**Hand-guided water jet lance manipulator**

**Who and why**
- For industrial cleaning contractors who strip coatings and scale with 3,000 bar water.
- Operators now hold the lance by hand. Its recoil tires them within minutes and makes the cut uneven.
- They want an articulated arm on a column that carries lance and recoil, while one person steers it.

**Performance**
- Jet: 3,000 bar, 300 N of recoil.
- Nozzle reach from the column's axis: at least 3.2 m, with the lance level at any height from 0.9 to 1.7 m.
- Sweep round the column: at least 280 degrees. Lance tilt: at least 40 degrees up and down.
- Nozzle advance on command: at least 450 mm, at 140 mm/s or more against the jet, at any tilt.
- Steering force at the grips: 100 N at most.
- With the jet on, the arm stays where it was put, even when soaked.

**Safety**
- If air or current fails, or a hose bursts, the lance may not sink faster than 0.6 m/s, and must then hold.
- The jet runs only with both hands on the grips.

**Site**
- Free-standing, with no floor anchors. Moved by forklift.
- Base within 1.4 m square, mass up to 900 kg, for halls with 4 m of clear height.
- Constant spray and grit.

**Must fit**
- Standard 14 mm gun barrels, 1 m long, coned, M14 x 1.5 left-hand.
- Rotor nozzle of 1 kg, 60 mm across. Water hose with an M24 x 1.5 union nut.
- Compressed air at 6 bar.
- The pump's 24 V safety controller, which has the stop button and reads the water pressure.

**Supply**
- 20 a year.
- We have machining, sheet metal, welding and paint shops, and regular suppliers for castings, forgings, mouldings, heat treatment, plating and catalogue components.

# The design

**What 300 N does at the end of a long arm**

The jet sets the holding loads. I put the lance's yaw axis 2,620 mm from the column with the arm level: 1,000 of lifting arm, 150 to a vertical elbow axis, and 1,470 of gooseneck. A sideways jet then twists the column joint with 300 N x 2.62 m = 790 N m, and the elbow with 300 x 1.47 = 440 N m. Nobody can hold that by hand, so both joints need brakes.

At the lance I remove the moment instead. The barrel's centre line crosses both the yaw and the pitch axis, so the recoil turns neither.

**Standing without anchors**

Arm and lance, fully out, pull the column over with about 2.0 kN m. A jet aimed back at the column and 45 degrees up adds up to 0.8. A light bolted foot is ruled out, so the pallet is ballast: a steel deck 1,184 mm square and 40 thick weighs 440 kg. With about 730 kg in all on feet 550 mm from the centre, the restoring moment is 730 x 9.81 x 0.55 = 3.9 kN m. Forks enter between the posts, above the runners.

**Lifting while the other axes stay upright**

A carriage on a mast would keep the elbow axis vertical, but it would have to slide in grit under 2 kN m. A parallelogram does the same with sealed pivots. Its link runs 100 mm below the arm. With the arm right down, weight and jet load it with (1.0 + 0.6 kN m) / 0.077 m = 21 kN, so it is a steel tube with welded eyes.

A counterweight would need about 105 kg a metre behind the column, and would sweep the hall. A spring can't easily follow a change of hose or nozzle. An air cylinder can: one of 125 mm bore gives 7.4 kN at 6 bar, with a lever of 175 mm, so 1,290 N m. The arm needs about 1,030, which is 4.8 bar. The cylinder's base pin is plumb under the arm's pivot, and its rod eye lies 712 along the arm and 148 below it. With that geometry the force needed changes by only 3% between 40 degrees down and 30 up.

**Holding still, and not falling**

Index pins would hold slew and elbow only in steps, so both get disc brakes that springs close and air opens. At the column, 2 pads x 15 kN x 168 mm hold 1,760 N m dry (friction 0.35) and 1,260 wet (0.25). At the elbow, 2 x 13 kN x 112 mm hold 1,020 and 730. The discs are 6 mm stainless, since they stand bare in the spray.

A spring-applied lock on the piston rod holds 10 kN. Weight without air needs 6.1 and the jet 2.3 at worst. A valve on the cylinder shuts when its pilot is lost, and its air fuse trips at 370 l/min. At 4.8 bar that is 64 l/min of compressed air, or 87 mm/s at the rod and 0.5 m/s at the lance.

**Bearings and welded frames**

The column joint turns on two tapered roller bearings 167 mm apart, which see about 2.75 kN m / 0.167 m = 16 kN each. The elbow's pair is 112 mm apart and sees 13 kN. Both are bought sizes (32013 and 32010) with static ratings several times that.

At 20 a year, patterns for castings would serve few pieces. Head, elbow and pallet are mostly laser- or flame-cut plate in S235 and S355 with turned bosses, welded and painted. Welding distorts them, so bearing seats and pin holes are finished afterwards. Forks aren't machined across: shim packs of 0 to 2 mm at each pin take up their error. Pins are 42CrMo4, quenched, tempered and ground.

**Aiming by hand**

Yaw hangs freely on bronze bushes. Pitch must stay put with an unbalance of up to 23 N m, hose included. Four disc springs press an oiled lining with 5.6 kN. The lining gives 5.6 kN x 0.13 to 0.17 x 31 mm = 23 to 30 N m, and the bush flange under the springs about 10 more. Plunger pins lock both axes in steps.

The handlebar makes the module tail-heavy. So the front end, belt case and belt cover are stainless steel, while most of the frame, rear end included, is aluminium.

**Advancing against the jet**

An air cylinder would be the simplest feed, but its air gives way each time the jet starts. I use a geared air motor, a toothed belt and a Tr20 x 8 lead screw. At 1.6 N m and 46% efficiency the screw pushes 580 N. Feeding 45 degrees up takes an estimated 460. The recoil can turn the screw with at most 300 N x 8 mm / 2π = 0.4 N m, against a motor brake of 4. The carriage runs on acetal slides on a hard-anodised rail, whose edges are swept by brushes. The nut floats, so the rail alone guides. Polyurethane rings end the 500 mm stroke.

**Hoses, leads and permission to jet**

Carrier air rises inside column and slew spindle. Thin lines run through the link, elbow spindle and gooseneck. The lance has its own air hose and control leads, which hang under the grips.

A shrouded button arms one shot for 5 s. Each grip has a rod switch, and both must then be drawn within 0.5 s of each other. Letting go of either stops the jet. A separate hold-to-run button frees the brakes, and locks the jet out meanwhile.

**Building and servicing it**

Pallet and column come first, then the slew unit, preset on the bench. Head, brake, cylinder, arm, elbow and gooseneck follow. The lance module is built apart and hung on, and then gets its barrel and nozzle. Air pressure is then raised until the arm floats. For service, the shut-off valve sets all brakes and dumps the tank. A bleed valve empties the cylinder against the rod lock.

**Check against the brief**

- Volume, 20 a year: met. No piece needs its own mould or casting pattern.
- Pressure, 3,000 bar: met by the ratings of the bought barrel, tee and nozzle.
- Reach, 3.2 m: met. With the nozzle fed forward it is 3.59 m with the arm right down, and 3.83 m with it level.
- Lance height, 0.9 to 1.7 m: met, 0.78 to 1.93 m.
- Sweep and tilt: met, 321 degrees, and 45 each way.
- Advance: 500 mm, met. The motor's rated 1,200 rpm gives 160 mm/s; to be tested against the jet.
- Steering force, 100 N: to be tested. The brakes open only within 0.2 bar of balance, which is 43 N at the lance. The 3% by which the needed force changes over the lift adds up to 0.03 x 1,030 = 31 N. The friction of cylinder and pivots comes on top, and has to be worked out before release. Tilting takes about 63 N m / 0.75 m = 84 N at worst.
- Holding when soaked: met by calculation, at 1.6 times the load. Wet friction is to be tested.
- Sinking, 0.6 m/s: 0.5 by calculation, to be tested with a cut hose. Holding after that: not met until the stronger rod lock is found.
- Both hands on the grips: not met until the switch rods have their guards. The controller's logic is to be validated.
- Free-standing: met against tipping, 3.9 against 2.8 kN m. Turning on a wet floor isn't ruled out yet: the feet need a friction of 790 / (730 x 9.81 x 0.78 m) = 0.14, so their soles have to be chosen for that and tried.
- Base: met, 1.2 m square. Forklift: met, with two gaps on each side, 495 mm wide between the posts and 98 high between runner and skirt.
- Mass, 900 kg: about 730 estimated, perhaps 810; to be weighed.
- Hall height, 4 m: met, 3.46 m with the arm right up.
- Spray and grit: seals, brushes and stainless covers are in place; life to be tested.
- Barrel (14 mm, M14 x 1.5 left-hand), nozzle (60 mm across), hose (M24 x 1.5), air (6 bar) and controller (24 V) connections: met.

Weak spots, of which the first and third must be cured:
- The rod lock has only 1.2 times its combined load. It must give way to one that holds at least 1.5 x 8.4 = 12.6 kN; whether one is to be had that is at most 20 mm longer has to be found out, since the 0.12 m that the lance can spare at the bottom is only 0.12 m x 87 / 500 = 21 mm of rod.
- Pitch friction falls to about 28 N m after 0.5 mm of wear, against 23 needed.
- The switch rods are bare, so safety rests on the arming button. Each rod must get a guard that lets in only the fingers of the hand on its grip, to be tried with wet gloves. Its shape has to be worked out round what is there: at the rod's root the fork's cheek stands only 13 mm behind it, and the left hand's brake button 28 mm below.
- Near one end of its swing the gooseneck passes only 1.5 mm above the elbow brake's lever cover, so this must be tried under load on every machine, as no two are welded quite alike. How far weld errors and sag can close that gap must be worked out before release; if they can use it up, the gooseneck has to sit higher on its spindle.

I have yet to put the stronger rod lock and the rod guards into the model below. Both hold up its release, as do the sums still owed on steering friction and the gooseneck's gap, and the choice of the feet's soles.

design.py (build123d, millimetres) builds the pieces and their assembly, and ends with product, the parts list, where each made piece names the folder of its shop programs. Its other words: bodies: what moves as one, the first standing still; joins: how the copies of a body hold; joints: a tree, each at 0 in the pose drawn; stops: copies that meet at the end of a range; loops: pins that close a linkage; couples: gears, screws, belts and cables; cables: drawn only; order: each copy with the way it comes from, and how far; show: about six seconds of the product at work; bends: pressed aside as the other moves; carries: the load of its use; yearly: how many are made in a year; spec: the ratings, loads, sizes and flows of such a product; drives: what moves each axis; tools: tool points with their payload; unit: two parts of one bought reducer or screw; tolerances: datums, sizes and fits that matter, by piece. Part 1 of 6:

FILE: design.py
"""Water jet lance manipulator: a hand-guided lance module on an air-balanced column arm."""

from collections import namedtuple
from contextlib import contextmanager
from math import acos, asin, atan2, cos, degrees, hypot, radians, sin, tan

from build123d import *


# ---------------------------------------------------------------- Pose and ranges
SLEW_ANGLE, ARM_DROP, ELBOW_ANGLE, YAW_ANGLE, LANCE_DROP = 122, 36, 88, 86, 28
LIFT_LOW, LIFT_HIGH, ELBOW_SWING, PITCH_SWING, PITCH_STEP, ROLL_STEP, ROLL_SWING, STROKE = -40, 30, 150, 45, 15, 90, 92, 500
FEED_SHIFT = 12  # the stroke lies this far forward, which leaves 25 for a finger between nozzle and nose
AIR_BAR, WATER_BAR, RECOIL = 6, 3000, 300

# ---------------------------------------------------------------- Pallet and column
PALLET, DECK_TOP = 1200, 200
DECK_T = 40
SKIRT_H, SKIRT_T, SKIRT_R, WELD_GAP, WELD_PLAY = 80, 8, 40, 1, 0.3
RUNNER_OUT, RUNNER_W, RUNNER_T, RUNNER_Z = 590, 120, 8, 14
POST_LEG, POST_T = 90, 10
POST_AT, POST_H = RUNNER_OUT - POST_LEG, DECK_TOP - DECK_T - RUNNER_Z - RUNNER_T
FOOT_AT, FOOT_BOSS_D, FOOT_BOSS_H = 550, 40, 48
BASE, BASE_T, BASE_R, BASE_BOLT = 580, 20, 25, 255
STRUT_T, STRUT_H, STRUT_TOE, STRUT_HEEL, STRUT_KNEE = 10, 283, 264, 180, 170
COLUMN_D, COLUMN_WALL, COLUMN_TOP, INLET_Z = 159, 5, 2190, 1940
FLANGE_D, FLANGE_T, FLANGE_PCD = 230, 12, 200
COLUMN_FOOT = DECK_TOP + BASE_T
COLUMN_L = COLUMN_TOP - FLANGE_T - COLUMN_FOOT

# ---------------------------------------------------------------- Slew, measured from the column's top
Taper = namedtuple("Taper", "bore outer width cup")
SLEW_BEARING = Taper(65, 100, 23, 17.5)  # 32013
ELBOW_BEARING = Taper(50, 80, 20, 15.5)  # 32010
CUP_PRESS, RING_PRESS = 0.05, 0.015  # seats are this much under size: P7 for roller bearings, M7 for the ball bearings that their caps hold
SLEEVE_D, SLEEVE_TOP = 121, 122
SLEEVE_LOW, SLEW_SEAT, SEAL_D, SEAL_W = -80, 87, 80, 10
DISC_FLANGE_D, DISC_PCD, SLEW_DISC_D, DISC_T = 182, 156, 375, 6
DISC_SEAT_D, DISC_DOWEL_D = 115, 8
SPINDLE_FLANGE_D, SPINDLE_PCD, SPINDLE_BORE, SPINDLE_PILOT, SPINDLE_TOP = 128, 100, 32, 50, 155
STOP_PIN_D, STOP_PIN_L, STOP_PIN_PILOT, SLEW_STOP_R, SLEW_STOP_ANGLE = 24, 23, 12, 86, 132
STOP_SLEEVE_D, STOP_SLEEVE_L, STOP_LAND = 34, 17, 8  # the land is for the pin's weld, all round
TAB_T, KEYWAY_W, KEYWAY_DEPTH, KEYWAY_L = 1.5, 8, 2.5, 22
NIPPLE_Z = 55

# ---------------------------------------------------------------- Head, measured from the arm's pivot
PIVOT_Z, LINK_DROP, CYLINDER_DROP = 2770, 100, 175
HEAD_X, HEAD_Y, HEAD_T, HEAD_TOP, WEB_T, FLOOR_T = 80, 90, 12, 45, 8, 15
HEAD_IN, HEAD_LOW = HEAD_Y - HEAD_T, COLUMN_TOP + SPINDLE_TOP + FLOOR_T - PIVOT_Z
HEAD_BOSS_D, HEAD_BOSS_T = 66, 12
HEAD_WINDOW, HEAD_SLOT = (6, -265, 90, 95), (3, -390, 78, 17)  # centre x, centre z, width, height
HEAD_NOTCH_W, HEAD_NOTCH_DEEP, HEAD_PAIR = 12, (7, 14), (16, -360)  # notches in the top edge and over the slot; a pair of holes, x and z
HOSE_PORT_Z, HOSE_PORT_D = -265, 60
STOP_X, STOP_Y, STOP_Z, STOP_BLOCK = 110, 112.5, -198, (48, 153, 45, 40)  # block: from x, to x, width, height
STOP_BOSS_D, STOP_BOSS_FAR = 36, -54  # it passes both walls of the arm
STOP_EYE, STOP_BUFFER_D, STOP_BUFFER_H, BUFFER_PLATE_T, GUIDE_D, GUIDE_L = 140, 40, 15, 3, 25, 40
STOP_ROD_D, STOP_ROD_L, STOP_ROD_THREADS = 16, 300, (38, 42)  # threads: at the eye, at the tail
CABINET_DEEP, CABINET_FAR, CABINET_LOW, CABINET_H, CABINET_WALL, DOOR_T = 164, -160, -338, 400, 1.5, 18
PANEL_T = 8
RATING_PLATE = (-50, -230, 90, 0.8)  # on the door: y, z, side, thickness
AIR_UNIT_AT, TANK_AT, TANK_D, TANK_L = (-150, 128, -108), (-165, -245, -405), 150, 380
BRAKE_R, THRUSTER, THRUSTER_H, JAW_ANGLE, JAW_T, JAW_W = 168, 78, 75, (48, 90), 15, 130
PAD, PAD_BITE, PAD_LIFT = (32, 56, 3), 0.04, 0.5  # pad: across the disc's rim, along it, thick

# ---------------------------------------------------------------- Parallelogram
ARM_L, ARM_D, ARM_WALL, ARM_OVER, ARM_END_T = 1000, 101.6, 4, 40, 3
HUB_D, HUB_Y = 66, 66
PIN_D, PIN_PLAY, SPACER_D, CAP_T = 25, 0.02, 30, 6
PIVOT_BEARING, PIVOT_SHOULDER = (25, 52, 23), 46  # BS2-2205-2RS/C3, 44 kN at rest against 30 at worst
BASE_BEARING, BASE_SEAT, BASE_SHOULDER = (20, 42, 12), 10, 36  # 6004-2RS
LUG_X, LUG_DROP, LUG_Y, LUG_T, ROD_EYE_W = 712, 148, 28, 10, 31
LINK_Y, LINK_D, LINK_WALL, EYE_R, EYE_T, EYE_NECK = -110, 33.7, 3.2, 40, 25, 115
LINK_PLUG_D, LINK_PLUG_T, LINK_PLUG_IN = 44, 8, 18
LINK_SLOT = (62, 70, 18)  # hose slot: from the tube's end, length, width
BUNDLE_D, BUNDLE_OUT, LINER_T, LINK_CLIP = 14, 30, 1.5, (130, 10)  # out: the bundle's distance from the link's axis; clip: from x, width
STUD_FLANGE_D, STUD_FLANGE_T, STUD_PCD, STUD_SPANNER_D = 70, 6, 52, 6
STUD_PILOT_L, STUD_THREAD, STUD_THREAD_L, STUD_RELIEF = 11, 20, 21, (16.4, 4)  # relief: diameter, width

# ---------------------------------------------------------------- Balance cylinder, measured from its base pin
BORE, BARREL_WALL, END_PLATE, END_T, TIE_AT = 125, 5, 150, 12, 60
REAR_PLATE, FRONT_PLATE, CAP_FLANGE, CAP_SPIGOT = 92, 420, 20, 12
GLAND_D, GLAND_L, PORT_FLAT = 44, 14, 1.2
LOCK_D, LOCK_STEP, LOCK_NOSE_D, LOCK_PCD, BOOT_FROM, BOOT_L = 70, 50, 62, 58, 33, 90
LOCK_L = 112  # it fills the boot
PISTON_L, PISTON_BACK, ROD_D, ROD_BUSH_D, ROD_BUSH_L = 36, 456, 30, 36, 40  # back: from the rod's eye
SEAL_GROOVE_D, SEAL_GROOVE_W, BAND_W, BAND_T = 119.2, 4.7, 9.5, 1.5  # for O-ring 118 x 3.5
LIP_SEAL = (115, 7)  # root, width
BASE_EYE_W, BASE_EYE_H, BASE_EYE_OVER, BASE_PIN_D, ROD_EYE_L = 40, 50, 26, 32, 94
ROD_EYE_D, ROD_EYE_OUT, ROD_NUT = 62, 45, (36, 12)  # out: from the rod's end to the eye's centre; nut: flats, height

# ---------------------------------------------------------------- Elbow, measured from its upper pin
ELBOW_IN, ELBOW_T, ELBOW_FRONT, ELBOW_TOP, ELBOW_X = 70, 10, 76, 68, 150
SHELF_T, SHELF_TOP, SHELF_LOW, SHELF_NOSE, SHELF_CORNER = 15, 58, -54, 212, 32
HOUSING_D, HOUSING_LOW, HOUSING_TOP, HOUSING_SEAT, ELBOW_SEAL_W = 95, -72, 70, 40, 8
ELBOW_DISC_D, ELBOW_DISC_Z, ELBOW_HUB_D, ELBOW_FLANGE_D, ELBOW_FLANGE_T, ELBOW_PCD = 260, 82, 60, 100, 10, 80
ELBOW_BORE, ELBOW_STOP_R, ELBOW_STOP_T = 24, 70, 10
ELBOW_BRAKE_R, CALIPER_ANGLE, CALIPER_ANGLE_T, CALIPER_ANGLE_W, CALIPER_ANGLE_BOLTS = 112, (60, 50), 10, 60, (15, 45)  # bolts: x from the angle's middle, z
GUARD_T, GUARD_SCREW_X = 2, 90

# ---------------------------------------------------------------- Gooseneck and extension, from the tube's axis
GOOSE_Z, GOOSE_D, GOOSE_WALL, GOOSE_REACH, GOOSE_R, GOOSE_DROP, GOOSE_OVER = 148, 88.9, 4, 1470, 400, 640, 44
GOOSE_BOSS_D, STEM_D, STEM_PRESS, STEM_KEY = 70, 50, 0.05, (14, 9, 80, 5.5)  # key: width, height, length, depth in the stem
TOOL_FLANGE_D, TOOL_FLANGE_T, TOOL_PCD, EXTENSION_L = 136, 10, 116, 493
RING_D, RING_T, INDEX_T, INDEX_PCD = 146, 20, 10, 70
REGULATOR_Z, REGULATOR_ANGLE = -707, -50
EXTENSION_TOP = -GOOSE_DROP - 2 * TOOL_FLANGE_T
RING_TOP = EXTENSION_TOP - EXTENSION_L - TOOL_FLANGE_T
INDEX_FACE = RING_TOP - RING_T - INDEX_T

# ---------------------------------------------------------------- Bracket; swivels measured along their axle
BRACKET_W, BRACKET_T, BRACKET_WALL, BRACKET_R, BRACKET_OVER = 60, 30, 3, 5, 32
BRACKET_TOP, BRACKET_OUT, SWIVEL_GAP = 288, -235, 12
AXLE_D, COLLAR_D, COLLAR_T, COLLAR_GAP, AXLE_SPIGOT = 25, 44, 5, 2, 20
DOWEL_D, DOWEL_R, AXLE_KEY, SEAT_T = 5, 16, (6, 3.5), 5  # key: width, depth
LINING_D, LINING_T, THRUST_WASHER, THRUST_RING_T = 80, 6, (26, 44, 1.5), 8
BUSH_PRESS, BUSH_PLAY = 0.07, 0.08  # pressing closes the bore by 0.04
BOSS_D, BOSS_L, BUSH_D, BUSH_L, BUSH_FLANGE_D, BUSH_FLANGE_T = 40, 40, 30, 17, 38, 3
BOSS_AT = COLLAR_T + COLLAR_GAP + BUSH_FLANGE_T
SWIVEL_L = BOSS_AT + BOSS_L + BUSH_FLANGE_T
INDEX_R, INDEX_HOLE, INDEX_LUG_T, INDEX_LUG_AT, PLUNGER_LIFT = 50, 8.5, 6, (SWIVEL_GAP, 24), 8

# ---------------------------------------------------------------- Lance module: x along the jet, y to its left
FRAME_REAR, FRAME_FRONT, FRAME_LEFT, FRAME_RIGHT, FRAME_Z = -485, 355, -38, -128, 55
COVER_T, COVER_LIP, PLATE_T = 1.5, 14, 10
FRAME_IN = FRAME_Z - COVER_T
SIDE_OUT = FRAME_RIGHT + 2 * COVER_T
SIDE_IN, SIDE_MID = SIDE_OUT + PLATE_T, SIDE_OUT + PLATE_T / 2
RAIL_T, RAIL_H, RAIL_GROOVE, SPINE = 8, 40, (17, 2), 16
SPINE_Y = FRAME_LEFT - RAIL_T - SPINE / 2
STATION_REAR, STATION_PITCH = -435, 148
STATIONS = [STATION_REAR + k * STATION_PITCH for k in range(6)]
BULKHEAD_T = 12
BRUSH_T, BRUSH_BAR, BRUSH_BAR_H, BRISTLE_T, BRISTLE_BITE = 4, 12, 25, 1.5, 0.3  # the bristles' tips are pressed this far onto the rail's edges
BRUSH_SLOT_L = 7
DRAIN_D, DRAIN_X = 8, (-472, -420, -65, 290, 345)  # in the bottom cover, on both sides of each bulkhead
CARRIAGE_REAR, CARRIAGE_FRONT, CARRIAGE_Y, CARRIAGE_Z, CARRIAGE_T = -232, 35, -28, 22, 4
DRIVER_FROM, DRIVER_TO, DRIVER_Z = -126, -52, 21.5
SLIDE_L, SLIDE_W, SLIDE_LOW, SLIDE_TOP, SLIDE_X, SLIDE_PLAY = 65, 24, 9, 26, (-185, -12), 0.2  # the rail is drawn bar, h11
LANCE_D, LANCE_BORE, LANCE_L = 14, 4.5, 998
INLET_D, INLET_L, INLET_PORT, INLET_TILT, INLET_FLATS, LANCE_FLATS = 48, 70, 38, 25, 41, 12
INLET_PIN_D, INLET_PIN_R = 5, 16  # it keeps the hose from turning the block
SEAT_D, SEAT_RELIEF, CONE_TIP = 9, 2.5, 6.5
SEAT_SLOPE, CONE_SLOPE = 2 * tan(radians(30)), 2 * tan(radians(29))  # a cone of 58 degrees seals at its tip in a seat of 60, metal on metal
BARREL_SCREWED, FITTING_SCREWED = 17, 14.5
NOZZLE_D, NOZZLE_L = 60, 222
NOSE_BLOCK, NOSE_BLOCK_RIGHT, NOSE_Z, NOSE_FACE, NOSE_T, NOSE_LEFT, NOSE_RIGHT = 50, -218, 35, 432, 3, 42, -176
NOSE_BUSH_D, NOSE_BUSH_T, NOSE_BUSH_PILOT, NOSE_COLLAR_L = 54, 10, 24, 14
SADDLE_X, SADDLE_TOP, SADDLE_LOW, SADDLE_T, SADDLE_LIP = (-115, 90), 44, -62, 5, 36
BACKING_T = 12
SADDLE_FACE = BRACKET_OUT + BRACKET_T + SWIVEL_GAP
FRONT_GUARD, REAR_GUARD, GUARD_FACET = (143, 290, -212), (-325, -205, -180), 17  # from x, to x, outer face
PORT_Y, PORT_Z = (-68, -88), 43
CLIP_X, CLIP_T, CLIP_HOSE = (-100, 25), 2, (-136, 48)  # the hose: y, z

# ---------------------------------------------------------------- Feed drive: air motor, belt, lead screw
FEED_Y, FEED_Z = -88, -12  # the screw's axis
MOTOR_Y, MOTOR_D, MOTOR_END_D, MOTOR_L = -168, 48, 52, 215
MOTOR_TORQUE, MOTOR_STALL, FEED_EFFICIENCY = 1.6, 3.2, 0.46  # N m at 6 bar; of belt, bearings and greased thread together
SCREW_D, SCREW_LEAD, SCREW_COLLAR_D, NUT_L, NUT_W = 20, 8, 16, 80, 40  # Tr20 x 8 P4
FEED_BEARING, FEED_SHOULDER, FEED_FLOAT = (12, 32, 10), 26, 1  # 6201-2RS
PULLEY_TEETH, PULLEY_TIP_D, PULLEY_FLANGE_D, PULLEY_W, PULLEY_HUB, PULLEY_KEY = 18, 27.8, 32, 21, (18, 11), (4, 4, 12, 2.5)  # T5; key: width, height, length, depth in the shaft
BELT_W, BELT_T, BELT_POCKET, BELT_COVER_T = 16, 1, (38, 34, 12), 10  # pocket: width, depth, run past the motor's axis
FEED_PCD, BUFFER_FLANGE, BUFFER_RING = 41, (50, 14), (30, 42, 10)

# ---------------------------------------------------------------- Handlebar
ROLL_Y, ROLL_HUB, ROLL_HUB_L, ROLL_LOCK, ROLL_COLLAR_D, ROLL_COLLAR_T = -82, 45, 64, 39, 50, 10
ROLL_FACE = FRAME_REAR - PLATE_T - ROLL_HUB_L
FORK_FACE, FORK_Y, FORK_T, GRIP_DECK_T = ROLL_FACE - BUSH_FLANGE_T - ROLL_COLLAR_T, 40, 5, 5
ROLL_STOP_R, ROLL_STOP_SCREW, GRIP_SOCKET = 26, 7, 26
GRIP_AT, GRIP_Y, GRIP_DROP, GRIP_SPLAY, GRIP_L, GRIP_BAR_D = (-715, -35), 84, 55, 32, 120, 22
VALVE_Z, CROSS_BAR_AT, SWITCH_Y, LEVER_SWING = 20, (45, -12), 36, 12
TEE_X, PORT_UP, PORT_LOW = -70, 9, -7
BRAKE_SWITCH_AT, BUTTON_THREAD = (34, -46), (16, 1)  # on the left cheek, under the fingers
ARMING_SWITCH_AT = (0, -62)  # beside it, in a shroud

# ---------------------------------------------------------------- Threads and standard heads
PITCH = {4: 0.7, 5: 0.8, 6: 1, 8: 1.25, 10: 1.5, 12: 1.75, 16: 2, 20: 2.5}
CLEARANCE = {4: 4.5, 5: 5.5, 6: 6.6, 8: 9, 10: 11, 12: 13.5, 16: 17.5}
HEXAGON = {5: (8, 3.5, 4.7), 6: (10, 4, 5.2), 8: (13, 5.3, 6.8), 10: (16, 6.4, 8.4), 12: (18, 7.5, 10.8), 16: (24, 10, 14.8), 20: (30, 12.5, 18)}  # flats, head, nut
CAP_HEAD = {4: (7, 3), 5: (8.5, 4), 6: (10, 5), 8: (13, 6), 10: (16, 8), 12: (18, 10)}  # across, key
BUTTON_HEAD = {4: (7.6, 2.2, 2.5), 5: (9.5, 2.75, 3), 6: (10.5, 3.3, 4), 8: (14, 4.4, 5)}  # across, high, key
WASHER = {8: (8.4, 16, 1.6), 10: (10.5, 20, 2), 12: (13, 24, 2.5), 16: (17, 30, 3), 20: (21, 37, 3)}
HEAVY_WASHER = (13, 30, 6)  # DIN 7349
SUNK_HEAD = 2.24
G14, G18 = (13.16, 1.337), (9.73, 0.907)  # pipe threads G1/4 and G1/8: diameter, pitch
HP_THREAD = (14, 1.5)  # M14 x 1.5 left-hand, as on standard gun barrels and their nozzles
LEAD_IN = 0.8
EDGE_BREAK = 0.3  # on the cut edges of large plates

FORE, AFT, LEFT, RIGHT, UP, DOWN = (1, 0, 0), (-1, 0, 0), (0, 1, 0), (0, -1, 0), (0, 0, 1), (0, 0, -1)


# ================================================================ Modelling helpers
def at(x, y, z, way=UP, across=None):
    """A place whose own z points along way."""
    across = across or (LEFT if abs(Vector(way).normalized().X) > 0.99 else FORE if abs(Vector(way).X) < 1e-6 else UP)
    return Location(Plane((x, y, z), x_dir=across, z_dir=way))


def side(y):
    """The x-z plane at y; what is extruded from it grows toward -y."""
    return Plane((0, y, 0), x_dir=FORE, z_dir=RIGHT)


def polar(r, angle):
    return r * cos(radians(angle)), r * sin(radians(angle))


def circle_of(pcd, count, z, start=0):
    return [(*polar(pcd / 2, start + 360 * k / count), z) for k in range(count)]


def corners(x, y):
    return [(x, y), (-x, y), (-x, -y), (x, -y)]


def outline(points, plane=Plane.XY):
    """A closed sketch through (x, y) or (x, y, corner radius)."""
    with BuildSketch(plane) as sketch:
        Polygon(*[p[:2] for p in points], align=None)
        for x, y, *radius in points:
            if radius and radius[0]:
                fillet(sketch.vertices().sort_by_distance((x, y, 0))[0], radius[0])
    return sketch.sketch


def window(x, y, width, height, radius, plane=Plane.XY):
    return outline([(x + u, y + v, radius) for u, v in corners(width / 2, height / 2)], plane)


def annulus(outer, inner=0, plane=Plane.XY):
    with BuildSketch(plane) as sketch:
        Circle(outer / 2)
        if inner:
            Circle(inner / 2, mode=Mode.SUBTRACT)
    return sketch.sketch


def hexagon(flats, z=0, bore=0):
    with BuildSketch(Plane.XY.offset(z)) as sketch:
        RegularPolygon(flats / 2, 6, major_radius=False)
        if bore:
            Circle(bore / 2, mode=Mode.SUBTRACT)
    return sketch.sketch


def chamfered(profile):
    """Corners (radius, z) of a turned profile, given as (diameter, z) or (diameter, z, chamfer)."""
    points, out = [Vector(p[0] / 2, p[1]) for p in profile], []
    for k, (point, given) in enumerate(zip(points, profile)):
        ends = [point + (points[(k + way) % len(points)] - point).normalized() * given[2] for way in (-1, 1)] if len(given) > 2 else [point]
        out += [(end.X, end.Y) for end in ends]
    return out


def half_section(profile):
    return outline(chamfered(profile), Plane.XZ)


def sleeve(outer, inner, length, edge=0.4):
    """The profile of a plain turned ring or tube."""
    return [(inner, 0, edge), (outer, 0, edge), (outer, length, edge), (inner, length, edge)]


def folded(points, thickness, radius, plane):
    """The section of folded sheet. The points follow one face, and the metal lies to their left."""
    line = [Vector(p) for p in points]
    ways = [(b - a).normalized() for a, b in zip(line, line[1:])]
    near, far = [], []
    for k, point in enumerate(line):
        before, after = ways[max(k - 1, 0)], ways[min(k, len(ways) - 1)]
        mean, turn = (before + after).normalized(), before.cross(after).Z
        other = point + Vector(-mean.Y, mean.X) * (thickness / mean.dot(after))
        radii = (0, 0) if abs(turn) < 1e-6 else (radius + thickness, radius) if turn > 0 else (radius, radius + thickness)
        near.append((point.X, point.Y, radii[0]))
        far.append((other.X, other.Y, radii[1]))
    return outline(near + far[::-1], plane)


Bore = namedtuple("Bore", "at along d depth blind pitch sink reamed seat", defaults=(False, 0, 0, False, 0))


def plain(points, way, d, depth, blind=False):
    return [Bore(tuple(p), way, d, depth, blind) for p in points]


def clear(points, way, size, depth):
    return plain(points, way, CLEARANCE[size], depth)


def sunk(points, way, size, depth):
    return [Bore(tuple(p), way, CLEARANCE[size], depth, sink=SUNK_HEAD * size) for p in points]


def tapped(points, way, size, depth, blind=False):
    d, pitch = size if isinstance(size, tuple) else (size, PITCH[size])
    return [Bore(tuple(p), way, d, depth, blind, pitch) for p in points]


def reamed(points, way, d, depth, blind=False, lead_in=0):
    return [Bore(tuple(p), way, d, depth, blind, sink=lead_in and d + 2 * lead_in, reamed=True) for p in points]


def bored(points, way, d, depth):
    """A seat with its lead-in."""
    return [Bore(tuple(p), way, d, depth, sink=d + 2 * LEAD_IN) for p in points]


def cone_port(point, way, depth):
    """A water port: a thread, a relief, and the seat for a cone."""
    return [Bore(point, way, HP_THREAD[0], depth, True, HP_THREAD[1], seat=SEAT_D)]


def cone_at(d, screwed):
    """How deep in such a port the cone has the diameter d."""
    return screwed + SEAT_RELIEF + (SEAT_D - d) / SEAT_SLOPE


def core_size(bore):
    return round((bore.d - bore.pitch) * 20) / 20


def drill(bores):
    """Cuts holes into the part being built. A blind thread is drilled three pitches deeper, and ends in the drill's point."""
    for bore in bores:
        mouth = [(bore.sink, 0), (bore.d, (bore.sink - bore.d) / 2)] if bore.sink else [(bore.d, 0)]
        foot = [(bore.d, bore.depth), (0, bore.depth)]
        if bore.seat:
            floor = cone_at(bore.seat, bore.depth)
            foot = foot[:1] + [(core_size(bore), bore.depth), (core_size(bore), floor), (bore.seat, floor), (0, cone_at(0, bore.depth))]
        elif bore.blind:
            core, depth = core_size(bore), bore.depth + 3 * bore.pitch
            foot = foot[:1] + ([(core, bore.depth), (core, depth)] if bore.pitch else []) + [(0, depth + 0.3 * core)]
        corners_rz = [(d / 2, 0, z) for d, z in [(0, 0), *mouth, *foot]]
        tool = Solid.revolve(Face(Wire.make_polygon(corners_rz)), 360, Axis.Z)
        add(Location(Plane(bore.at, z_dir=bore.along)) * tool, mode=Mode.SUBTRACT)


def pocket(bores):
    """Flat-bottomed sockets and seats."""
    for bore in bores:
        extrude(annulus(bore.d, 0, Plane(bore.at, z_dir=bore.along)), bore.depth, mode=Mode.SUBTRACT)


def block(x0, x1, y0, y1, z0, z1, radius=0, mode=Mode.ADD):
    extrude(window((x0 + x1) / 2, (y0 + y1) / 2, abs(x1 - x0), abs(y1 - y0), radius, Plane.XY.offset(min(z0, z1))), abs(z1 - z0), mode=mode)


def peg(point, way, d, length):
    extrude(annulus(d, 0, Plane(point, z_dir=way)), length)


def turned(profile, bores=()):
    with BuildPart() as piece:
        revolve(half_section(profile), Axis.Z)
        drill(bores)
    return piece.part


def plate(sketch, thickness, bores=()):
    with BuildPart() as piece:
        extrude(sketch, thickness)
        drill(bores)
    return piece.part


WORLD = Location()
SLEW = Pos(0, 0, COLUMN_TOP)
HEAD = Pos(0, 0, PIVOT_Z) * Rot(0, 0, SLEW_ANGLE)
ARM = HEAD * Rot(0, ARM_DROP, 0)
LINK = HEAD * Pos(0, LINK_Y, -LINK_DROP) * Rot(0, ARM_DROP, 0)


def on_arm(x, z, lift=-ARM_DROP):
    """Where a point of the arm lies in the head's x-z plane."""
    c, s = polar(1, lift)
    return x * c - z * s, x * s + z * c


def stop_reach(lift):
    """From the stop rod's eye to its guide, and the rod's lean."""
    x, z = on_arm(STOP_EYE, 0, lift)
    return hypot(x - STOP_X, z - STOP_Z), atan2(x - STOP_X, z - STOP_Z)


def stop_seat(lift, way):
    """How far down the stop rod a buffer's face lies when its rim touches the block."""
    reach, lean = stop_reach(lift)
    return reach + way * (STOP_BLOCK[3] / 2 / cos(lean) + STOP_BUFFER_D / 2 * abs(tan(lean)))


EYE_X, EYE_Z = on_arm(LUG_X, -LUG_DROP)
CYLINDER_L = hypot(EYE_X, EYE_Z + CYLINDER_DROP)
CYLINDER = HEAD * Pos(0, 0, -CYLINDER_DROP) * Rot(0, -degrees(atan2(EYE_Z + CYLINDER_DROP, EYE_X)), 0)
STOP_LEAN = Rot(0, degrees(stop_reach(-ARM_DROP)[1]), 0)
STOP_ROD = HEAD * Pos(on_arm(STOP_EYE, 0)[0], STOP_Y, on_arm(STOP_EYE, 0)[1]) * STOP_LEAN
ELBOW = HEAD * Pos(on_arm(ARM_L, 0)[0], 0, on_arm(ARM_L, 0)[1])
ELBOW_AXIS = ELBOW * Pos(ELBOW_X, 0, 0)
ELBOW_TURNED = ELBOW_AXIS * Rot(0, 0, ELBOW_ANGLE)
GOOSE = ELBOW_TURNED * Pos(0, 0, GOOSE_Z)
TOOL = GOOSE * Pos(GOOSE_REACH, 0, 0)
YAW = TOOL * Pos(0, 0, INDEX_FACE - SWIVEL_GAP - BRACKET_TOP) * Rot(0, 0, YAW_ANGLE)
YAW_SWIVEL = YAW * at(0, 0, BRACKET_TOP + SWIVEL_GAP, DOWN, LEFT)
PITCH_SWIVEL = YAW * at(0, SADDLE_FACE, 0, RIGHT, DOWN)
LANCE = YAW * Rot(0, LANCE_DROP, 0)
PITCH_AXLE = LANCE * at(0, SADDLE_FACE, 0, RIGHT, DOWN)
ROLL = LANCE * at(ROLL_FACE, ROLL_Y, 0, AFT, UP)
GRIP_DECK_AT = at(GRIP_AT[0], ROLL_Y, GRIP_AT[1], (-sin(radians(GRIP_DROP)), 0, cos(radians(GRIP_DROP))), (-cos(radians(GRIP_DROP)), 0, -sin(radians(GRIP_DROP))))
GRIP_DECK = LANCE * GRIP_DECK_AT
GRIP_PLACE = {hand: Pos(0, hand * GRIP_Y, 0) * Rot(0, 0, hand * GRIP_SPLAY) for hand in (1, -1)}


def spot(frame, *point):
    return tuple((frame * Pos(*point)).position)


def heading(frame, way):
    return tuple((frame * Pos(*way)).position - frame.position)


# ================================================================ Pallet and column
BASE_BOLTS, BASE_HOLE_D = corners(BASE_BOLT, BASE_BOLT), 20
DECK_HOLES = tapped([(x, y, DECK_T) for x, y in BASE_BOLTS], DOWN, 16, DECK_T)


def make_deck():
    inset = SKIRT_T + WELD_PLAY / 2
    return plate(window(0, 0, PALLET - 2 * inset, PALLET - 2 * inset, SKIRT_R - inset), DECK_T, DECK_HOLES)


def make_skirt():
    with BuildPart() as skirt:
        extrude(window(0, 0, PALLET, PALLET, SKIRT_R), SKIRT_H)
        extrude(window(0, 0, PALLET - 2 * SKIRT_T, PALLET - 2 * SKIRT_T, SKIRT_R - SKIRT_T), SKIRT_H, mode=Mode.SUBTRACT)
        block(-WELD_GAP / 2, WELD_GAP / 2, 0, PALLET, 0, SKIRT_H, mode=Mode.SUBTRACT)  # butt seam at the back
    return skirt.part


def angle_section(long, short, wall):
    return outline([(0, 0), (long, 0), (long, wall), (wall, wall), (wall, short), (0, short)])


def make_corner_post():
    return plate(angle_section(POST_LEG, POST_LEG, POST_T), POST_H)


def make_middle_post():
    return plate(window(0, 0, POST_T, RUNNER_W, 0), POST_H)


def make_runner():
    end, inner = POST_AT + POST_T, RUNNER_OUT - RUNNER_W
    half = [(end, -RUNNER_OUT), (end, -end - WELD_GAP), (inner - WELD_GAP, -inner)]
    return plate(outline(half + [(-x, y) for x, y in half[::-1]]), RUNNER_T)


FOOT_BOSS = [(0, 0), (FOOT_BOSS_D, 0, 2), (FOOT_BOSS_D, FOOT_BOSS_H, 0.5), (0, FOOT_BOSS_H)]
FOOT_BOSS_HOLES = tapped([(0, 0, 0)], UP, 20, FOOT_BOSS_H)


def make_foot_boss():
    return turned(FOOT_BOSS, FOOT_BOSS_HOLES)


def make_base_plate():
    with BuildPart() as base:
        with BuildSketch():
            RectangleRounded(BASE, BASE, BASE_R)
            with Locations(*BASE_BOLTS):
                Circle(BASE_HOLE_D / 2, mode=Mode.SUBTRACT)
            with PolarLocations(BASE_BOLT, 4):  # spare anchor holes
                Circle(BASE_HOLE_D / 2, mode=Mode.SUBTRACT)
            Circle(30, mode=Mode.SUBTRACT)  # vent
        extrude(amount=BASE_T)
    return base.part


def make_strut():
    root = COLUMN_D / 2
    return plate(outline([(STRUT_HEEL, 0), (STRUT_TOE, 0), (STRUT_TOE, 32, 30), (root + 42, STRUT_H, 35), (root, STRUT_H), (root, STRUT_KNEE)], side(STRUT_T / 2)), STRUT_T)


GLAND_THREAD = (20, 1.5)
SOCKET_THREAD, SOCKET_Z = (16, 1.5), 1300
COLUMN_HOLES = tapped([(0, -COLUMN_D / 2, INLET_Z - COLUMN_FOOT)], LEFT, GLAND_THREAD, 2 * COLUMN_WALL) + tapped([(0, COLUMN_D / 2, SOCKET_Z - COLUMN_FOOT)], RIGHT, SOCKET_THREAD, 2 * COLUMN_WALL)


def make_column():
    return plate(annulus(COLUMN_D, COLUMN_D - 2 * COLUMN_WALL), COLUMN_L, COLUMN_HOLES)


def make_column_flange():
    return plate(annulus(FLANGE_D, SLEEVE_D + WELD_PLAY), FLANGE_T, clear(circle_of(FLANGE_PCD, 8, FLANGE_T), DOWN, 12, FLANGE_T))


# ================================================================ Slew
def make_slew_flange():
    return make_column_flange()


DISC_BOLTS = [(x, y) for x, y, _ in circle_of(DISC_PCD, 6, 0, SLEW_STOP_ANGLE + 210)]
DISC_DOWELS = [polar(way * DISC_PCD / 2, SLEW_STOP_ANGLE + angle) for angle in (60, 120) for way in (1, -1)]  # they carry the brake's torque, at 110 MPa
SLEW_DISC_STOP = polar(SLEW_STOP_R, SLEW_STOP_ANGLE + 180)
STOP_PIN = [(0, -5), (STOP_PIN_PILOT - 0.2, -5, 0.5), (STOP_PIN_PILOT - 0.2, 0), (STOP_PIN_D, 0, 0.5), (STOP_PIN_D, STOP_PIN_L, 1), (0, STOP_PIN_L)]


def make_stop_pin():
    """300 N at full reach puts 9 kN on it, and 110 MPa in its root. One pin of each stop wears a polyurethane sleeve"""
    return turned(STOP_PIN)


DISC_FLANGE_HOLES = (clear([(x, y, FLANGE_T) for x, y in DISC_BOLTS], DOWN, 8, FLANGE_T) + plain([(*SLEW_DISC_STOP, FLANGE_T)], DOWN, STOP_PIN_PILOT, FLANGE_T)
                     + reamed([(x, y, FLANGE_T) for x, y in DISC_DOWELS], DOWN, DISC_DOWEL_D, FLANGE_T))


def make_disc_flange():
    with BuildPart() as flange:
        with BuildSketch():
            Circle(DISC_FLANGE_D / 2)
            with Locations(SLEW_DISC_STOP):  # a lobe under the stop pin
                Circle(STOP_PIN_D / 2 + STOP_LAND)
            Circle((DISC_SEAT_D + WELD_PLAY) / 2, mode=Mode.SUBTRACT)
        extrude(amount=FLANGE_T)
        drill(DISC_FLANGE_HOLES)
    return flange.part


def housing_profile(outer, low, top, seat, bearing):
    """A sleeve with a tapered bearing's seat at each end, back to back."""
    bore, waist = bearing.outer - CUP_PRESS, bearing.outer - 9
    return [(bore, low, 1), (outer, low, 1), (outer, top, 1), (bore, top, 1), (bore, seat), (waist, seat), (waist, low + bearing.width), (bore, low + bearing.width)]


SLEW_SLEEVE = housing_profile(SLEEVE_D, SLEEVE_LOW, SLEEVE_TOP, SLEW_SEAT, SLEW_BEARING)
SLEW_SLEEVE[2:3] = [(SLEEVE_D, SLEEVE_TOP - FLANGE_T, 0.5), (DISC_SEAT_D, SLEEVE_TOP - FLANGE_T), (DISC_SEAT_D, SLEEVE_TOP, 1)]  # a shoulder for the disc flange
SLEW_SLEEVE_HOLES = tapped([(0, SLEEVE_D / 2, NIPPLE_Z)], RIGHT, 6, 16)


def make_slew_sleeve():
    return turned(SLEW_SLEEVE, SLEW_SLEEVE_HOLES)


def spindle_foot(bearing, low, bore, pitch):
    """A spindle's lower end: the lock nut's thread, its relief, and the lower bearing's seat."""
    d = bearing.bore
    return [(bore, low - 18, 1), (d, low - 18, 1.5), (d, low + 1), (d - 1.5 * pitch, low + 1), (d - 1.5 * pitch, low + 5), (d, low + 5)]


def keyway(bearing, low):
    """For the tab washer's tongue: a round-ended slot on +x."""
    with BuildSketch(Plane((bearing.bore / 2 - KEYWAY_DEPTH, 0, low - 18), x_dir=UP, z_dir=FORE)) as slot:
        SlotOverall(2 * KEYWAY_L, KEYWAY_W)
    return slot.sketch


SLEW_SHOULDER = SLEW_SEAT + SLEW_BEARING.width
SLEW_SPINDLE = spindle_foot(SLEW_BEARING, SLEEVE_LOW, SPINDLE_BORE, 2) + [
    (SLEW_BEARING.bore, SLEW_SHOULDER), (SEAL_D, SLEW_SHOULDER, 1), (SEAL_D, SPINDLE_TOP - 19), (SPINDLE_FLANGE_D, SPINDLE_TOP - 19, 1),
    (SPINDLE_FLANGE_D, SPINDLE_TOP, 1), (SPINDLE_PILOT, SPINDLE_TOP), (SPINDLE_PILOT, SPINDLE_TOP + 8, 1), (SPINDLE_BORE, SPINDLE_TOP + 8, 1)]
SLEW_SPINDLE_HOLES = tapped(circle_of(SPINDLE_PCD, 6, SPINDLE_TOP), DOWN, 12, 19)


def make_slew_spindle():
    with BuildPart() as spindle:
        revolve(half_section(SLEW_SPINDLE), Axis.Z)
        extrude(keyway(SLEW_BEARING, SLEEVE_LOW), 2 * KEYWAY_DEPTH, mode=Mode.SUBTRACT)
        drill(SLEW_SPINDLE_HOLES)
    return spindle.part


SLEW_DISC_HOLES = sunk([(x, y, DISC_T) for x, y in DISC_BOLTS], DOWN, 8, DISC_T) + reamed([(x, y, DISC_T) for x, y in DISC_DOWELS], DOWN, DISC_DOWEL_D, DISC_T)


def make_slew_disc():
    with BuildPart() as disc:
        with BuildSketch():
            Circle(SLEW_DISC_D / 2)
            Circle(SPINDLE_FLANGE_D / 2 + 2, mode=Mode.SUBTRACT)
            with Locations(polar(SLEW_STOP_R / 2, SLEW_STOP_ANGLE + 180)):  # room for the stop pin and its weld
                SlotCenterToCenter(SLEW_STOP_R, STOP_PIN_D + 12, rotation=SLEW_STOP_ANGLE, mode=Mode.SUBTRACT)
        extrude(amount=DISC_T)
        drill(SLEW_DISC_HOLES)
    return disc.part


# ================================================================ Head
HEAD_FLOOR_HOLES = plain([(*polar(SLEW_STOP_R, SLEW_STOP_ANGLE), 0)], UP, STOP_PIN_PILOT, FLOOR_T)


def make_head_floor():
    with BuildPart() as floor:
        with BuildSketch():
            RectangleRounded(2 * HEAD_X, 2 * HEAD_Y, 3)
            Circle(SPINDLE_PILOT / 2 + 0.25, mode=Mode.SUBTRACT)
        extrude(amount=FLOOR_T)
        drill(clear(circle_of(SPINDLE_PCD, 6, FLOOR_T), DOWN, 12, FLOOR_T) + HEAD_FLOOR_HOLES)
    return floor.part


HEAD_SIDE_HOLES = reamed([(0, 0, HEAD_T)], DOWN, PIN_D, HEAD_T)
HEAD_SIDE_SEAT = bored([(0, -CYLINDER_DROP, HEAD_T)], DOWN, BASE_BEARING[1] - RING_PRESS, BASE_SEAT)
HEAD_FAR_HOLES = HEAD_SIDE_HOLES + reamed([(0, -LINK_DROP, HEAD_T)], DOWN, PIN_D, HEAD_T)
HEAD_NEAR_HOLES = HEAD_SIDE_HOLES + plain([(-63, HEAD_SLOT[1], HEAD_T)], DOWN, 9, HEAD_T) + plain([(way * HEAD_PAIR[0] - HEAD_SLOT[0], HEAD_PAIR[1], HEAD_T) for way in (1, -1)], DOWN, 6, HEAD_T)


def head_side(windows, bores):
    """A side plate, seen from outside the head."""
    with BuildPart() as wall:
        extrude(outline([(-HEAD_X, HEAD_LOW), (HEAD_X, HEAD_LOW), (HEAD_X, HEAD_TOP, 6), (-HEAD_X, HEAD_TOP, 6)]), HEAD_T)
        for x, z, width, height in windows:
            extrude(window(x, z, width, height, 4), HEAD_T, mode=Mode.SUBTRACT)
        pocket(plain([HEAD_SIDE_SEAT[0].at], DOWN, BASE_SHOULDER, HEAD_T))
        drill(HEAD_SIDE_SEAT + bores)
    return wall.part


def make_head_near_side():
    x, z, _, height = HEAD_SLOT
    notches = [(0, HEAD_TOP, HEAD_NOTCH_W, 2 * HEAD_NOTCH_DEEP[0]), (x, z + HEAD_NOTCH_DEEP[1] / 2, HEAD_NOTCH_W, height + HEAD_NOTCH_DEEP[1])]
    return head_side([(-x, *rest) for x, *rest in (HEAD_WINDOW, HEAD_SLOT, *notches)], HEAD_NEAR_HOLES)


def make_head_far_side():
    return head_side([], HEAD_FAR_HOLES)


CABINET_SCREWS = [(y, z) for y in (-55, 55) for z in (CABINET_LOW + 40, 15)]
BRAKE_BRACKET_SCREWS = [(y, HEAD_LOW + z) for y in (-48, 48) for z in (19, 51)]
BRAKE_BRACKET_DOWELS = [(y, HEAD_LOW + 35) for y in (-30, 30)]
HEAD_BACK_HOLES = (tapped([(y, z, WEB_T) for y, z in CABINET_SCREWS], DOWN, 8, WEB_T) + clear([(y, z, WEB_T) for y, z in BRAKE_BRACKET_SCREWS], DOWN, 12, WEB_T)
                   + reamed([(y, z, 0) for y, z in BRAKE_BRACKET_DOWELS], UP, DISC_DOWEL_D, WEB_T, lead_in=0.5))


def make_head_back():
    with BuildPart() as back:
        extrude(outline([(-HEAD_IN, HEAD_LOW), (HEAD_IN, HEAD_LOW), (HEAD_IN, HEAD_TOP - 6), (-HEAD_IN, HEAD_TOP - 6)]), WEB_T)
        pocket(plain([(0, HOSE_PORT_Z, WEB_T)], DOWN, HOSE_PORT_D, WEB_T))
        drill(HEAD_BACK_HOLES)
    return back.part


def make_head_front():
    return plate(window(0, HEAD_LOW + 20, 2 * HEAD_IN, 40, 0), WEB_T)


HEAD_BOSS = sleeve(HEAD_BOSS_D, PIN_D, HEAD_BOSS_T, 0.8)


def make_head_boss():
    return turned(HEAD_BOSS)


STOP_BLOCK_SEAT = plain([(STOP_X, HEAD_Y, STOP_Z)], LEFT, GUIDE_D, GUIDE_L)
STOP_BLOCK_HOLES = plain([(STOP_X, STOP_Y, STOP_Z + STOP_BLOCK[3] / 2)], DOWN, 23, STOP_BLOCK[3]) + plain([(140, HEAD_Y + STOP_BLOCK[2], STOP_Z)], RIGHT, 6, STOP_BLOCK[2])


def make_stop_block():
    x0, x1, width, height = STOP_BLOCK
    with BuildPart() as stop:
        block(x0, x1, HEAD_Y, HEAD_Y + width, STOP_Z - height / 2, STOP_Z + height / 2)
        pocket(STOP_BLOCK_SEAT)
        drill(STOP_BLOCK_HOLES)
    return stop.part


STOP_GUIDE = [(0, 0.3), (GUIDE_D - 0.1, 0.3, 0.5), (GUIDE_D - 0.1, GUIDE_L - 0.3, 0.5), (0, GUIDE_L - 0.3)]
STOP_GUIDE_HOLES = plain([(0, GUIDE_D / 2, STOP_Y - HEAD_Y)], RIGHT, STOP_ROD_D + 0.3, GUIDE_D)


def make_stop_guide():
    return turned(STOP_GUIDE, STOP_GUIDE_HOLES)


STOP_SHANK = [(0, -STOP_ROD_L), (STOP_ROD_D, -STOP_ROD_L, 1.5), (STOP_ROD_D, 0, 1.5), (0, 0)]


def make_stop_rod():
    """Threaded at its ends only: the shank that slides in the guide is plain."""
    return turned(STOP_SHANK)


# Slew brake, in the head's frame. Pads pressed with 15 kN hold 1,760 N m dry, at a friction of 0.35, and 1,260 wet, at 0.25, against the jet's 790.
# When they slip, dowels take their 10.5 kN from the caliper to the bracket, and on to the head.
DISC_MID = COLUMN_TOP + SLEEVE_TOP + DISC_T / 2 - PIVOT_Z
JAW_TOP = DISC_MID + 22
JAW_SCREWS = [(-HEAD_X - 34, y) for y in (-47, 47)]
JAW_DOWELS = [(JAW_SCREWS[0][0], y) for y in (-28, 28)]
JAW_DOWEL_D, JAW_SLOT_PLAY = 10, (0.05, 2)  # the second dowel stands in a slot, with play across and along; the first bears 190 MPa
JAW_HOLE, JAW_SLOT = [(-HEAD_X - x, 0, y + JAW_W / 2) for x, y in JAW_DOWELS]
BRAKE_BRACKET_AT = at(-HEAD_X, -JAW_W / 2, JAW_TOP, LEFT, AFT)
BRAKE_BRACKET_HOLES = (clear([(-HEAD_X - x, 0, y + JAW_W / 2) for x, y in JAW_SCREWS], LEFT, 12, JAW_T)
                       + tapped([(0, z - JAW_TOP, y + JAW_W / 2) for y, z in BRAKE_BRACKET_SCREWS], FORE, 12, JAW_T)
                       + reamed([JAW_HOLE], LEFT, JAW_DOWEL_D, JAW_T, lead_in=0.5)
                       + reamed([(0, z - JAW_TOP, y + JAW_W / 2) for y, z in BRAKE_BRACKET_DOWELS], FORE, DISC_DOWEL_D, JAW_T))


def make_brake_bracket():
    """Its four bolts are screwed in tight and stand out as studs, since the thruster leaves no room for a socket on their heads"""
    across, along = JAW_SLOT_PLAY
    with BuildPart() as bracket:
        extrude(angle_section(*JAW_ANGLE, JAW_T), JAW_W)
        with BuildSketch(Plane(JAW_SLOT, x_dir=UP, z_dir=LEFT)):
            SlotCenterToCenter(along, JAW_DOWEL_D + across)
        extrude(amount=JAW_T, mode=Mode.SUBTRACT)
        drill(BRAKE_BRACKET_HOLES)
    return bracket.part

# Valve panel in the cabinet
PANEL_X = -HEAD_X - CABINET_WALL - PANEL_T
PANEL_UNITS = {"Flow amplifier": (-10, -120), "Check valve": (-95, -275), "Brake valve": (-105, -40), "Bleed valve": (38, -26)}
BUNDLE_PORT, BUNDLE_PORT_D = (-108, -150), 24
PANEL_SCREWS = [(y + dy, z) for y, z in PANEL_UNITS.values() for dy in (-22, 22)]
PANEL_HOLES = tapped([(y, z, 0) for y, z in PANEL_SCREWS], UP, 5, PANEL_T)


def make_valve_panel():
    with BuildPart() as panel:
        extrude(window((HEAD_Y + CABINET_FAR) / 2, CABINET_LOW + CABINET_H / 2, HEAD_Y - CABINET_FAR - 36, CABINET_H - 36, 6), PANEL_T)
        pocket(plain([(0, HOSE_PORT_Z, 0)], UP, HOSE_PORT_D, PANEL_T) + plain([(*BUNDLE_PORT, 0)], UP, BUNDLE_PORT_D, PANEL_T))
        drill(PANEL_HOLES + clear([(y, z, 0) for y, z in CABINET_SCREWS], UP, 8, PANEL_T))
    return panel.part


# ================================================================ Pins, caps and spacers of the six pivots
def pin_profile(d, length):
    return [(0, 0), (d - PIN_PLAY, 0, 1), (d - PIN_PLAY, length, 1), (0, length)]


def pin_holes(profile):
    return tapped([(0, 0, profile[0][1])], UP, 8, 18, True) + tapped([(0, 0, profile[-1][1])], DOWN, 8, 18, True)


# A welded fork is as wide as drawn within 2 mm. So each stack in one has a pack of shims on both sides, chosen between 0 and 2 mm to leave the play below.
SHIM_T, SPACER_PLAY = 1, 0.1
PIVOT_SHIM, BASE_SHIM = (PIN_D, 35, SHIM_T), (BASE_BEARING[0], 26, SHIM_T)
STUD_SHORT = 0.4  # a stud or pin is this much shorter than the narrowest stack that its caps draw together
PIN_SHORT = STUD_SHORT + 2 * SHIM_T
EYE_IN = -LINK_Y - EYE_T / 2
EYE_OUT = EYE_IN + PIVOT_BEARING[2]
BASE_JOURNAL = HEAD_Y - BASE_SEAT
BASE_COLLAR = BASE_JOURNAL - SHIM_T  # shims make it up to each bearing as that sits, so that the caps can't preload the pair
HEAD_PIN = pin_profile(PIN_D, 2 * (HEAD_Y + HEAD_BOSS_T) - PIN_SHORT)
ELBOW_PIN = pin_profile(PIN_D, 2 * (ELBOW_IN + ELBOW_T) - PIN_SHORT)
LINK_PIN = pin_profile(PIN_D, ELBOW_IN + ELBOW_T + EYE_OUT - PIN_SHORT)
LUG_PIN = pin_profile(PIN_D, 2 * (LUG_Y + LUG_T) - PIN_SHORT)
BASE_PIN_END, BASE_JOURNAL_D, BASE_COLLAR_D = BASE_JOURNAL + BASE_BEARING[2] - PIN_SHORT / 2, BASE_BEARING[0] - PIN_PLAY / 2, 26
BASE_PIN_HALF = [(BASE_PIN_D - PIN_PLAY, BASE_JOURNAL - 3, 1), (BASE_COLLAR_D, BASE_JOURNAL - 3), (BASE_COLLAR_D, BASE_COLLAR), (BASE_JOURNAL_D, BASE_COLLAR), (BASE_JOURNAL_D, BASE_PIN_END, 1), (0, BASE_PIN_END)]
BASE_PIN = [(d, -z, *edge) for d, z, *edge in BASE_PIN_HALF[::-1]] + BASE_PIN_HALF


def make_head_pin():
    return turned(HEAD_PIN, pin_holes(HEAD_PIN))


def make_elbow_pin():
    return turned(ELBOW_PIN, pin_holes(ELBOW_PIN))


def make_link_pin():
    return turned(LINK_PIN, pin_holes(LINK_PIN))


def make_lug_pin():
    return turned(LUG_PIN, pin_holes(LUG_PIN))


def make_base_pin():
    """Thick between its bearings: 7.4 kN give 90 MPa, and tilt its ends by 4 minutes."""
    return turned(BASE_PIN, pin_holes(BASE_PIN))


def cap_profile(d):
    head = SUNK_HEAD * 8
    return [(CLEARANCE[8], 0), (d, 0, 0.3), (d, CAP_T, 1.5), (head, CAP_T), (CLEARANCE[8], CAP_T - (head - CLEARANCE[8]) / 2)]


PIN_CAP, BASE_CAP = cap_profile(SPACER_D), cap_profile(BASE_COLLAR_D)
LINK_CAP_NOSE = EYE_T - PIVOT_BEARING[2] + 1
LINK_CAP = [(CLEARANCE[8], -LINK_CAP_NOSE), (SPACER_D, -LINK_CAP_NOSE, 0.3), (SPACER_D, 0), *cap_profile(56)[1:]]


def make_link_cap():
    """Wider than the eye's bore, so that the link can't walk off its bearing"""
    return turned(LINK_CAP)


def make_pin_cap():
    return turned(PIN_CAP)


def make_base_cap():
    return turned(BASE_CAP)


HEAD_SPACER = sleeve(SPACER_D, PIN_D + 0.2, HEAD_IN - HUB_Y - SHIM_T - SPACER_PLAY)
ELBOW_SPACER = sleeve(SPACER_D, PIN_D + 0.2, ELBOW_IN - HUB_Y - SHIM_T - SPACER_PLAY, 0.2)
HUB_SPACER = sleeve(SPACER_D, PIN_D + 0.2, 2 * (HUB_Y - PIVOT_BEARING[2]))
LUG_SPACER = sleeve(SPACER_D, PIN_D + 0.2, LUG_Y - ROD_EYE_W / 2 - SHIM_T - SPACER_PLAY)
LINK_SPACER = sleeve(SPACER_D, PIN_D + 0.2, EYE_IN - ELBOW_IN - ELBOW_T)
DISTANCE_TUBE = sleeve(SPACER_D, PIN_D + 0.2, 2 * (ELBOW_IN - SHIM_T) - SPACER_PLAY)


def make_head_spacer():
    return turned(HEAD_SPACER)


def make_elbow_spacer():
    return turned(ELBOW_SPACER)


def make_hub_spacer():
    return turned(HUB_SPACER)


def make_lug_spacer():
    return turned(LUG_SPACER)


def make_link_spacer():
    return turned(LINK_SPACER)


def make_distance_tube():
    return turned(DISTANCE_TUBE)


STUD_SHOULDER, STUD_END = EYE_IN - HEAD_Y, EYE_OUT - HEAD_Y - STUD_SHORT
STUD_NECK = -STUD_PILOT_L - STUD_RELIEF[1]
STUD_TAIL = STUD_NECK - STUD_THREAD_L
LINK_STUD = [(0, STUD_TAIL), (STUD_THREAD, STUD_TAIL, 1.8), (STUD_THREAD, STUD_NECK), (STUD_RELIEF[0], STUD_NECK), (STUD_RELIEF[0], -STUD_PILOT_L), (PIN_D - PIN_PLAY, -STUD_PILOT_L, 1),
             (PIN_D - PIN_PLAY, 0), (STUD_FLANGE_D, 0, 0.5), (STUD_FLANGE_D, STUD_FLANGE_T, 0.5), (SPACER_D, STUD_FLANGE_T),
             (SPACER_D, STUD_SHOULDER), (PIN_D - PIN_PLAY, STUD_SHOULDER), (PIN_D - PIN_PLAY, STUD_END, 1), (0, STUD_END)]
LINK_STUD_HOLES = tapped([(0, 0, STUD_END)], DOWN, 8, 18, True) + plain(circle_of(STUD_PCD, 2, STUD_FLANGE_T), DOWN, STUD_SPANNER_D, STUD_FLANGE_T)


def make_link_stud():
    """A nut inside the head draws its flange onto the bare plate, with threadlocker and 300 N m, while a pin spanner holds it"""
    return turned(LINK_STUD, LINK_STUD_HOLES)


# ================================================================ Arm and link
ARM_HUB_HOLES = plain([(x, ARM_D / 2, 0) for x in (0, ARM_L)], RIGHT, HUB_D + WELD_PLAY, ARM_D) + plain([(STOP_EYE, ARM_D / 2, 0)], RIGHT, STOP_BOSS_D + WELD_PLAY, ARM_D)


def make_arm_tube():
    return plate(annulus(ARM_D, ARM_D - 2 * ARM_WALL, Plane.YZ.offset(-ARM_OVER)), ARM_L + 2 * ARM_OVER, ARM_HUB_HOLES)


def make_arm_end():
    return plate(annulus(ARM_D - 3, 4), ARM_END_T)  # vented


HUB_SEAT, PIVOT_BORE = HUB_Y - PIVOT_BEARING[2], PIVOT_BEARING[1] - CUP_PRESS
ARM_HUB = [(PIVOT_BORE, -HUB_Y, 0.8), (HUB_D, -HUB_Y, 0.8), (HUB_D, HUB_Y, 0.8), (PIVOT_BORE, HUB_Y, 0.8), (PIVOT_BORE, HUB_SEAT),
           (PIVOT_SHOULDER, HUB_SEAT), (PIVOT_SHOULDER, -HUB_SEAT), (PIVOT_BORE, -HUB_SEAT)]


def make_arm_hub():
    return turned(ARM_HUB)


ARM_LUG_HOLES = reamed([(LUG_X, -LUG_DROP, 0)], UP, PIN_D, LUG_T, lead_in=LEAD_IN)


def make_arm_lug():
    root = -((ARM_D / 2) ** 2 - LUG_Y ** 2) ** 0.5
    return plate(outline([(LUG_X + 30, root), (LUG_X - 78, root), (LUG_X - 64, -100, 30), (LUG_X - 6, -LUG_DROP - 36, 22), (LUG_X + 34, -LUG_DROP - 10, 22),
                          (LUG_X + 6, -84, 14)]), LUG_T, ARM_LUG_HOLES)


STOP_EYE_W = 21
STOP_BOSS_L = STOP_Y - STOP_EYE_W / 2 - WASHER[16][2] - STOP_BOSS_FAR
STOP_BOSS = [(0, 0), (STOP_BOSS_D, 0, 1), (STOP_BOSS_D, STOP_BOSS_L, 2), (0, STOP_BOSS_L)]
STOP_BOSS_HOLES = tapped([(0, 0, STOP_BOSS_L)], DOWN, 16, 24, True)


def make_stop_boss():
    """With no air and a hand's weight on the lance it carries 10 kN, at 140 MPa."""
    return turned(STOP_BOSS, STOP_BOSS_HOLES)


LINK_END = EYE_NECK + LINK_PLUG_T
LINK_SLOTS = [LINK_END + LINK_SLOT[0], ARM_L - LINK_END - LINK_SLOT[0]]
SLOT_PLACES = [at(x, 0, 0, way, FORE) for x, way in zip(LINK_SLOTS, (RIGHT, DOWN))]  # the slot at the head opens outward
LINK_SPIGOT_D = LINK_D - 2 * LINK_WALL - 2 * WELD_PLAY
LINK_PLUG = [(0, 0), (LINK_PLUG_D, 0, 0.5), (LINK_PLUG_D, LINK_PLUG_T, 0.5), (LINK_SPIGOT_D, LINK_PLUG_T), (LINK_SPIGOT_D, LINK_PLUG_T + LINK_PLUG_IN, 1), (0, LINK_PLUG_T + LINK_PLUG_IN)]


def make_link_plug():
    """It centres and closes the tube, which is welded to it all round: 20 kN give 60 MPa in that seam."""
    return turned(LINK_PLUG)


def hose_slot(more, plane=Plane.XY):
    with BuildSketch(plane) as slot:
        SlotOverall(LINK_SLOT[1] + 2 * more, LINK_SLOT[2] + 2 * more)
    return slot.sketch


def make_link_tube():
    with BuildPart() as tube:
        extrude(annulus(LINK_D, LINK_D - 2 * LINK_WALL, Plane.YZ.offset(LINK_END)), ARM_L - 2 * LINK_END)
        for place in SLOT_PLACES:
            extrude(hose_slot(0, Plane(place)), LINK_D / 2, mode=Mode.SUBTRACT)
    return tube.part


def make_slot_liner():
    """A rubber channel that is squeezed over the slot's edge"""
    along, bore = Plane.YZ.offset(-LINK_SLOT[1]), LINK_D - 2 * LINK_WALL
    with BuildPart(mode=Mode.PRIVATE) as wall:
        extrude(annulus(LINK_D, bore, along), 2 * LINK_SLOT[1])
        extrude(hose_slot(0.15), LINK_D, mode=Mode.SUBTRACT)
    with BuildPart() as liner:
        extrude(annulus(LINK_D + 2 * LINER_T, bore - 2, along), 2 * LINK_SLOT[1])
        extrude(hose_slot(LINER_T), LINK_D, mode=Mode.INTERSECT)
        extrude(hose_slot(-LINER_T), LINK_D, mode=Mode.SUBTRACT)
        add(wall.part, mode=Mode.SUBTRACT)
    return liner.part
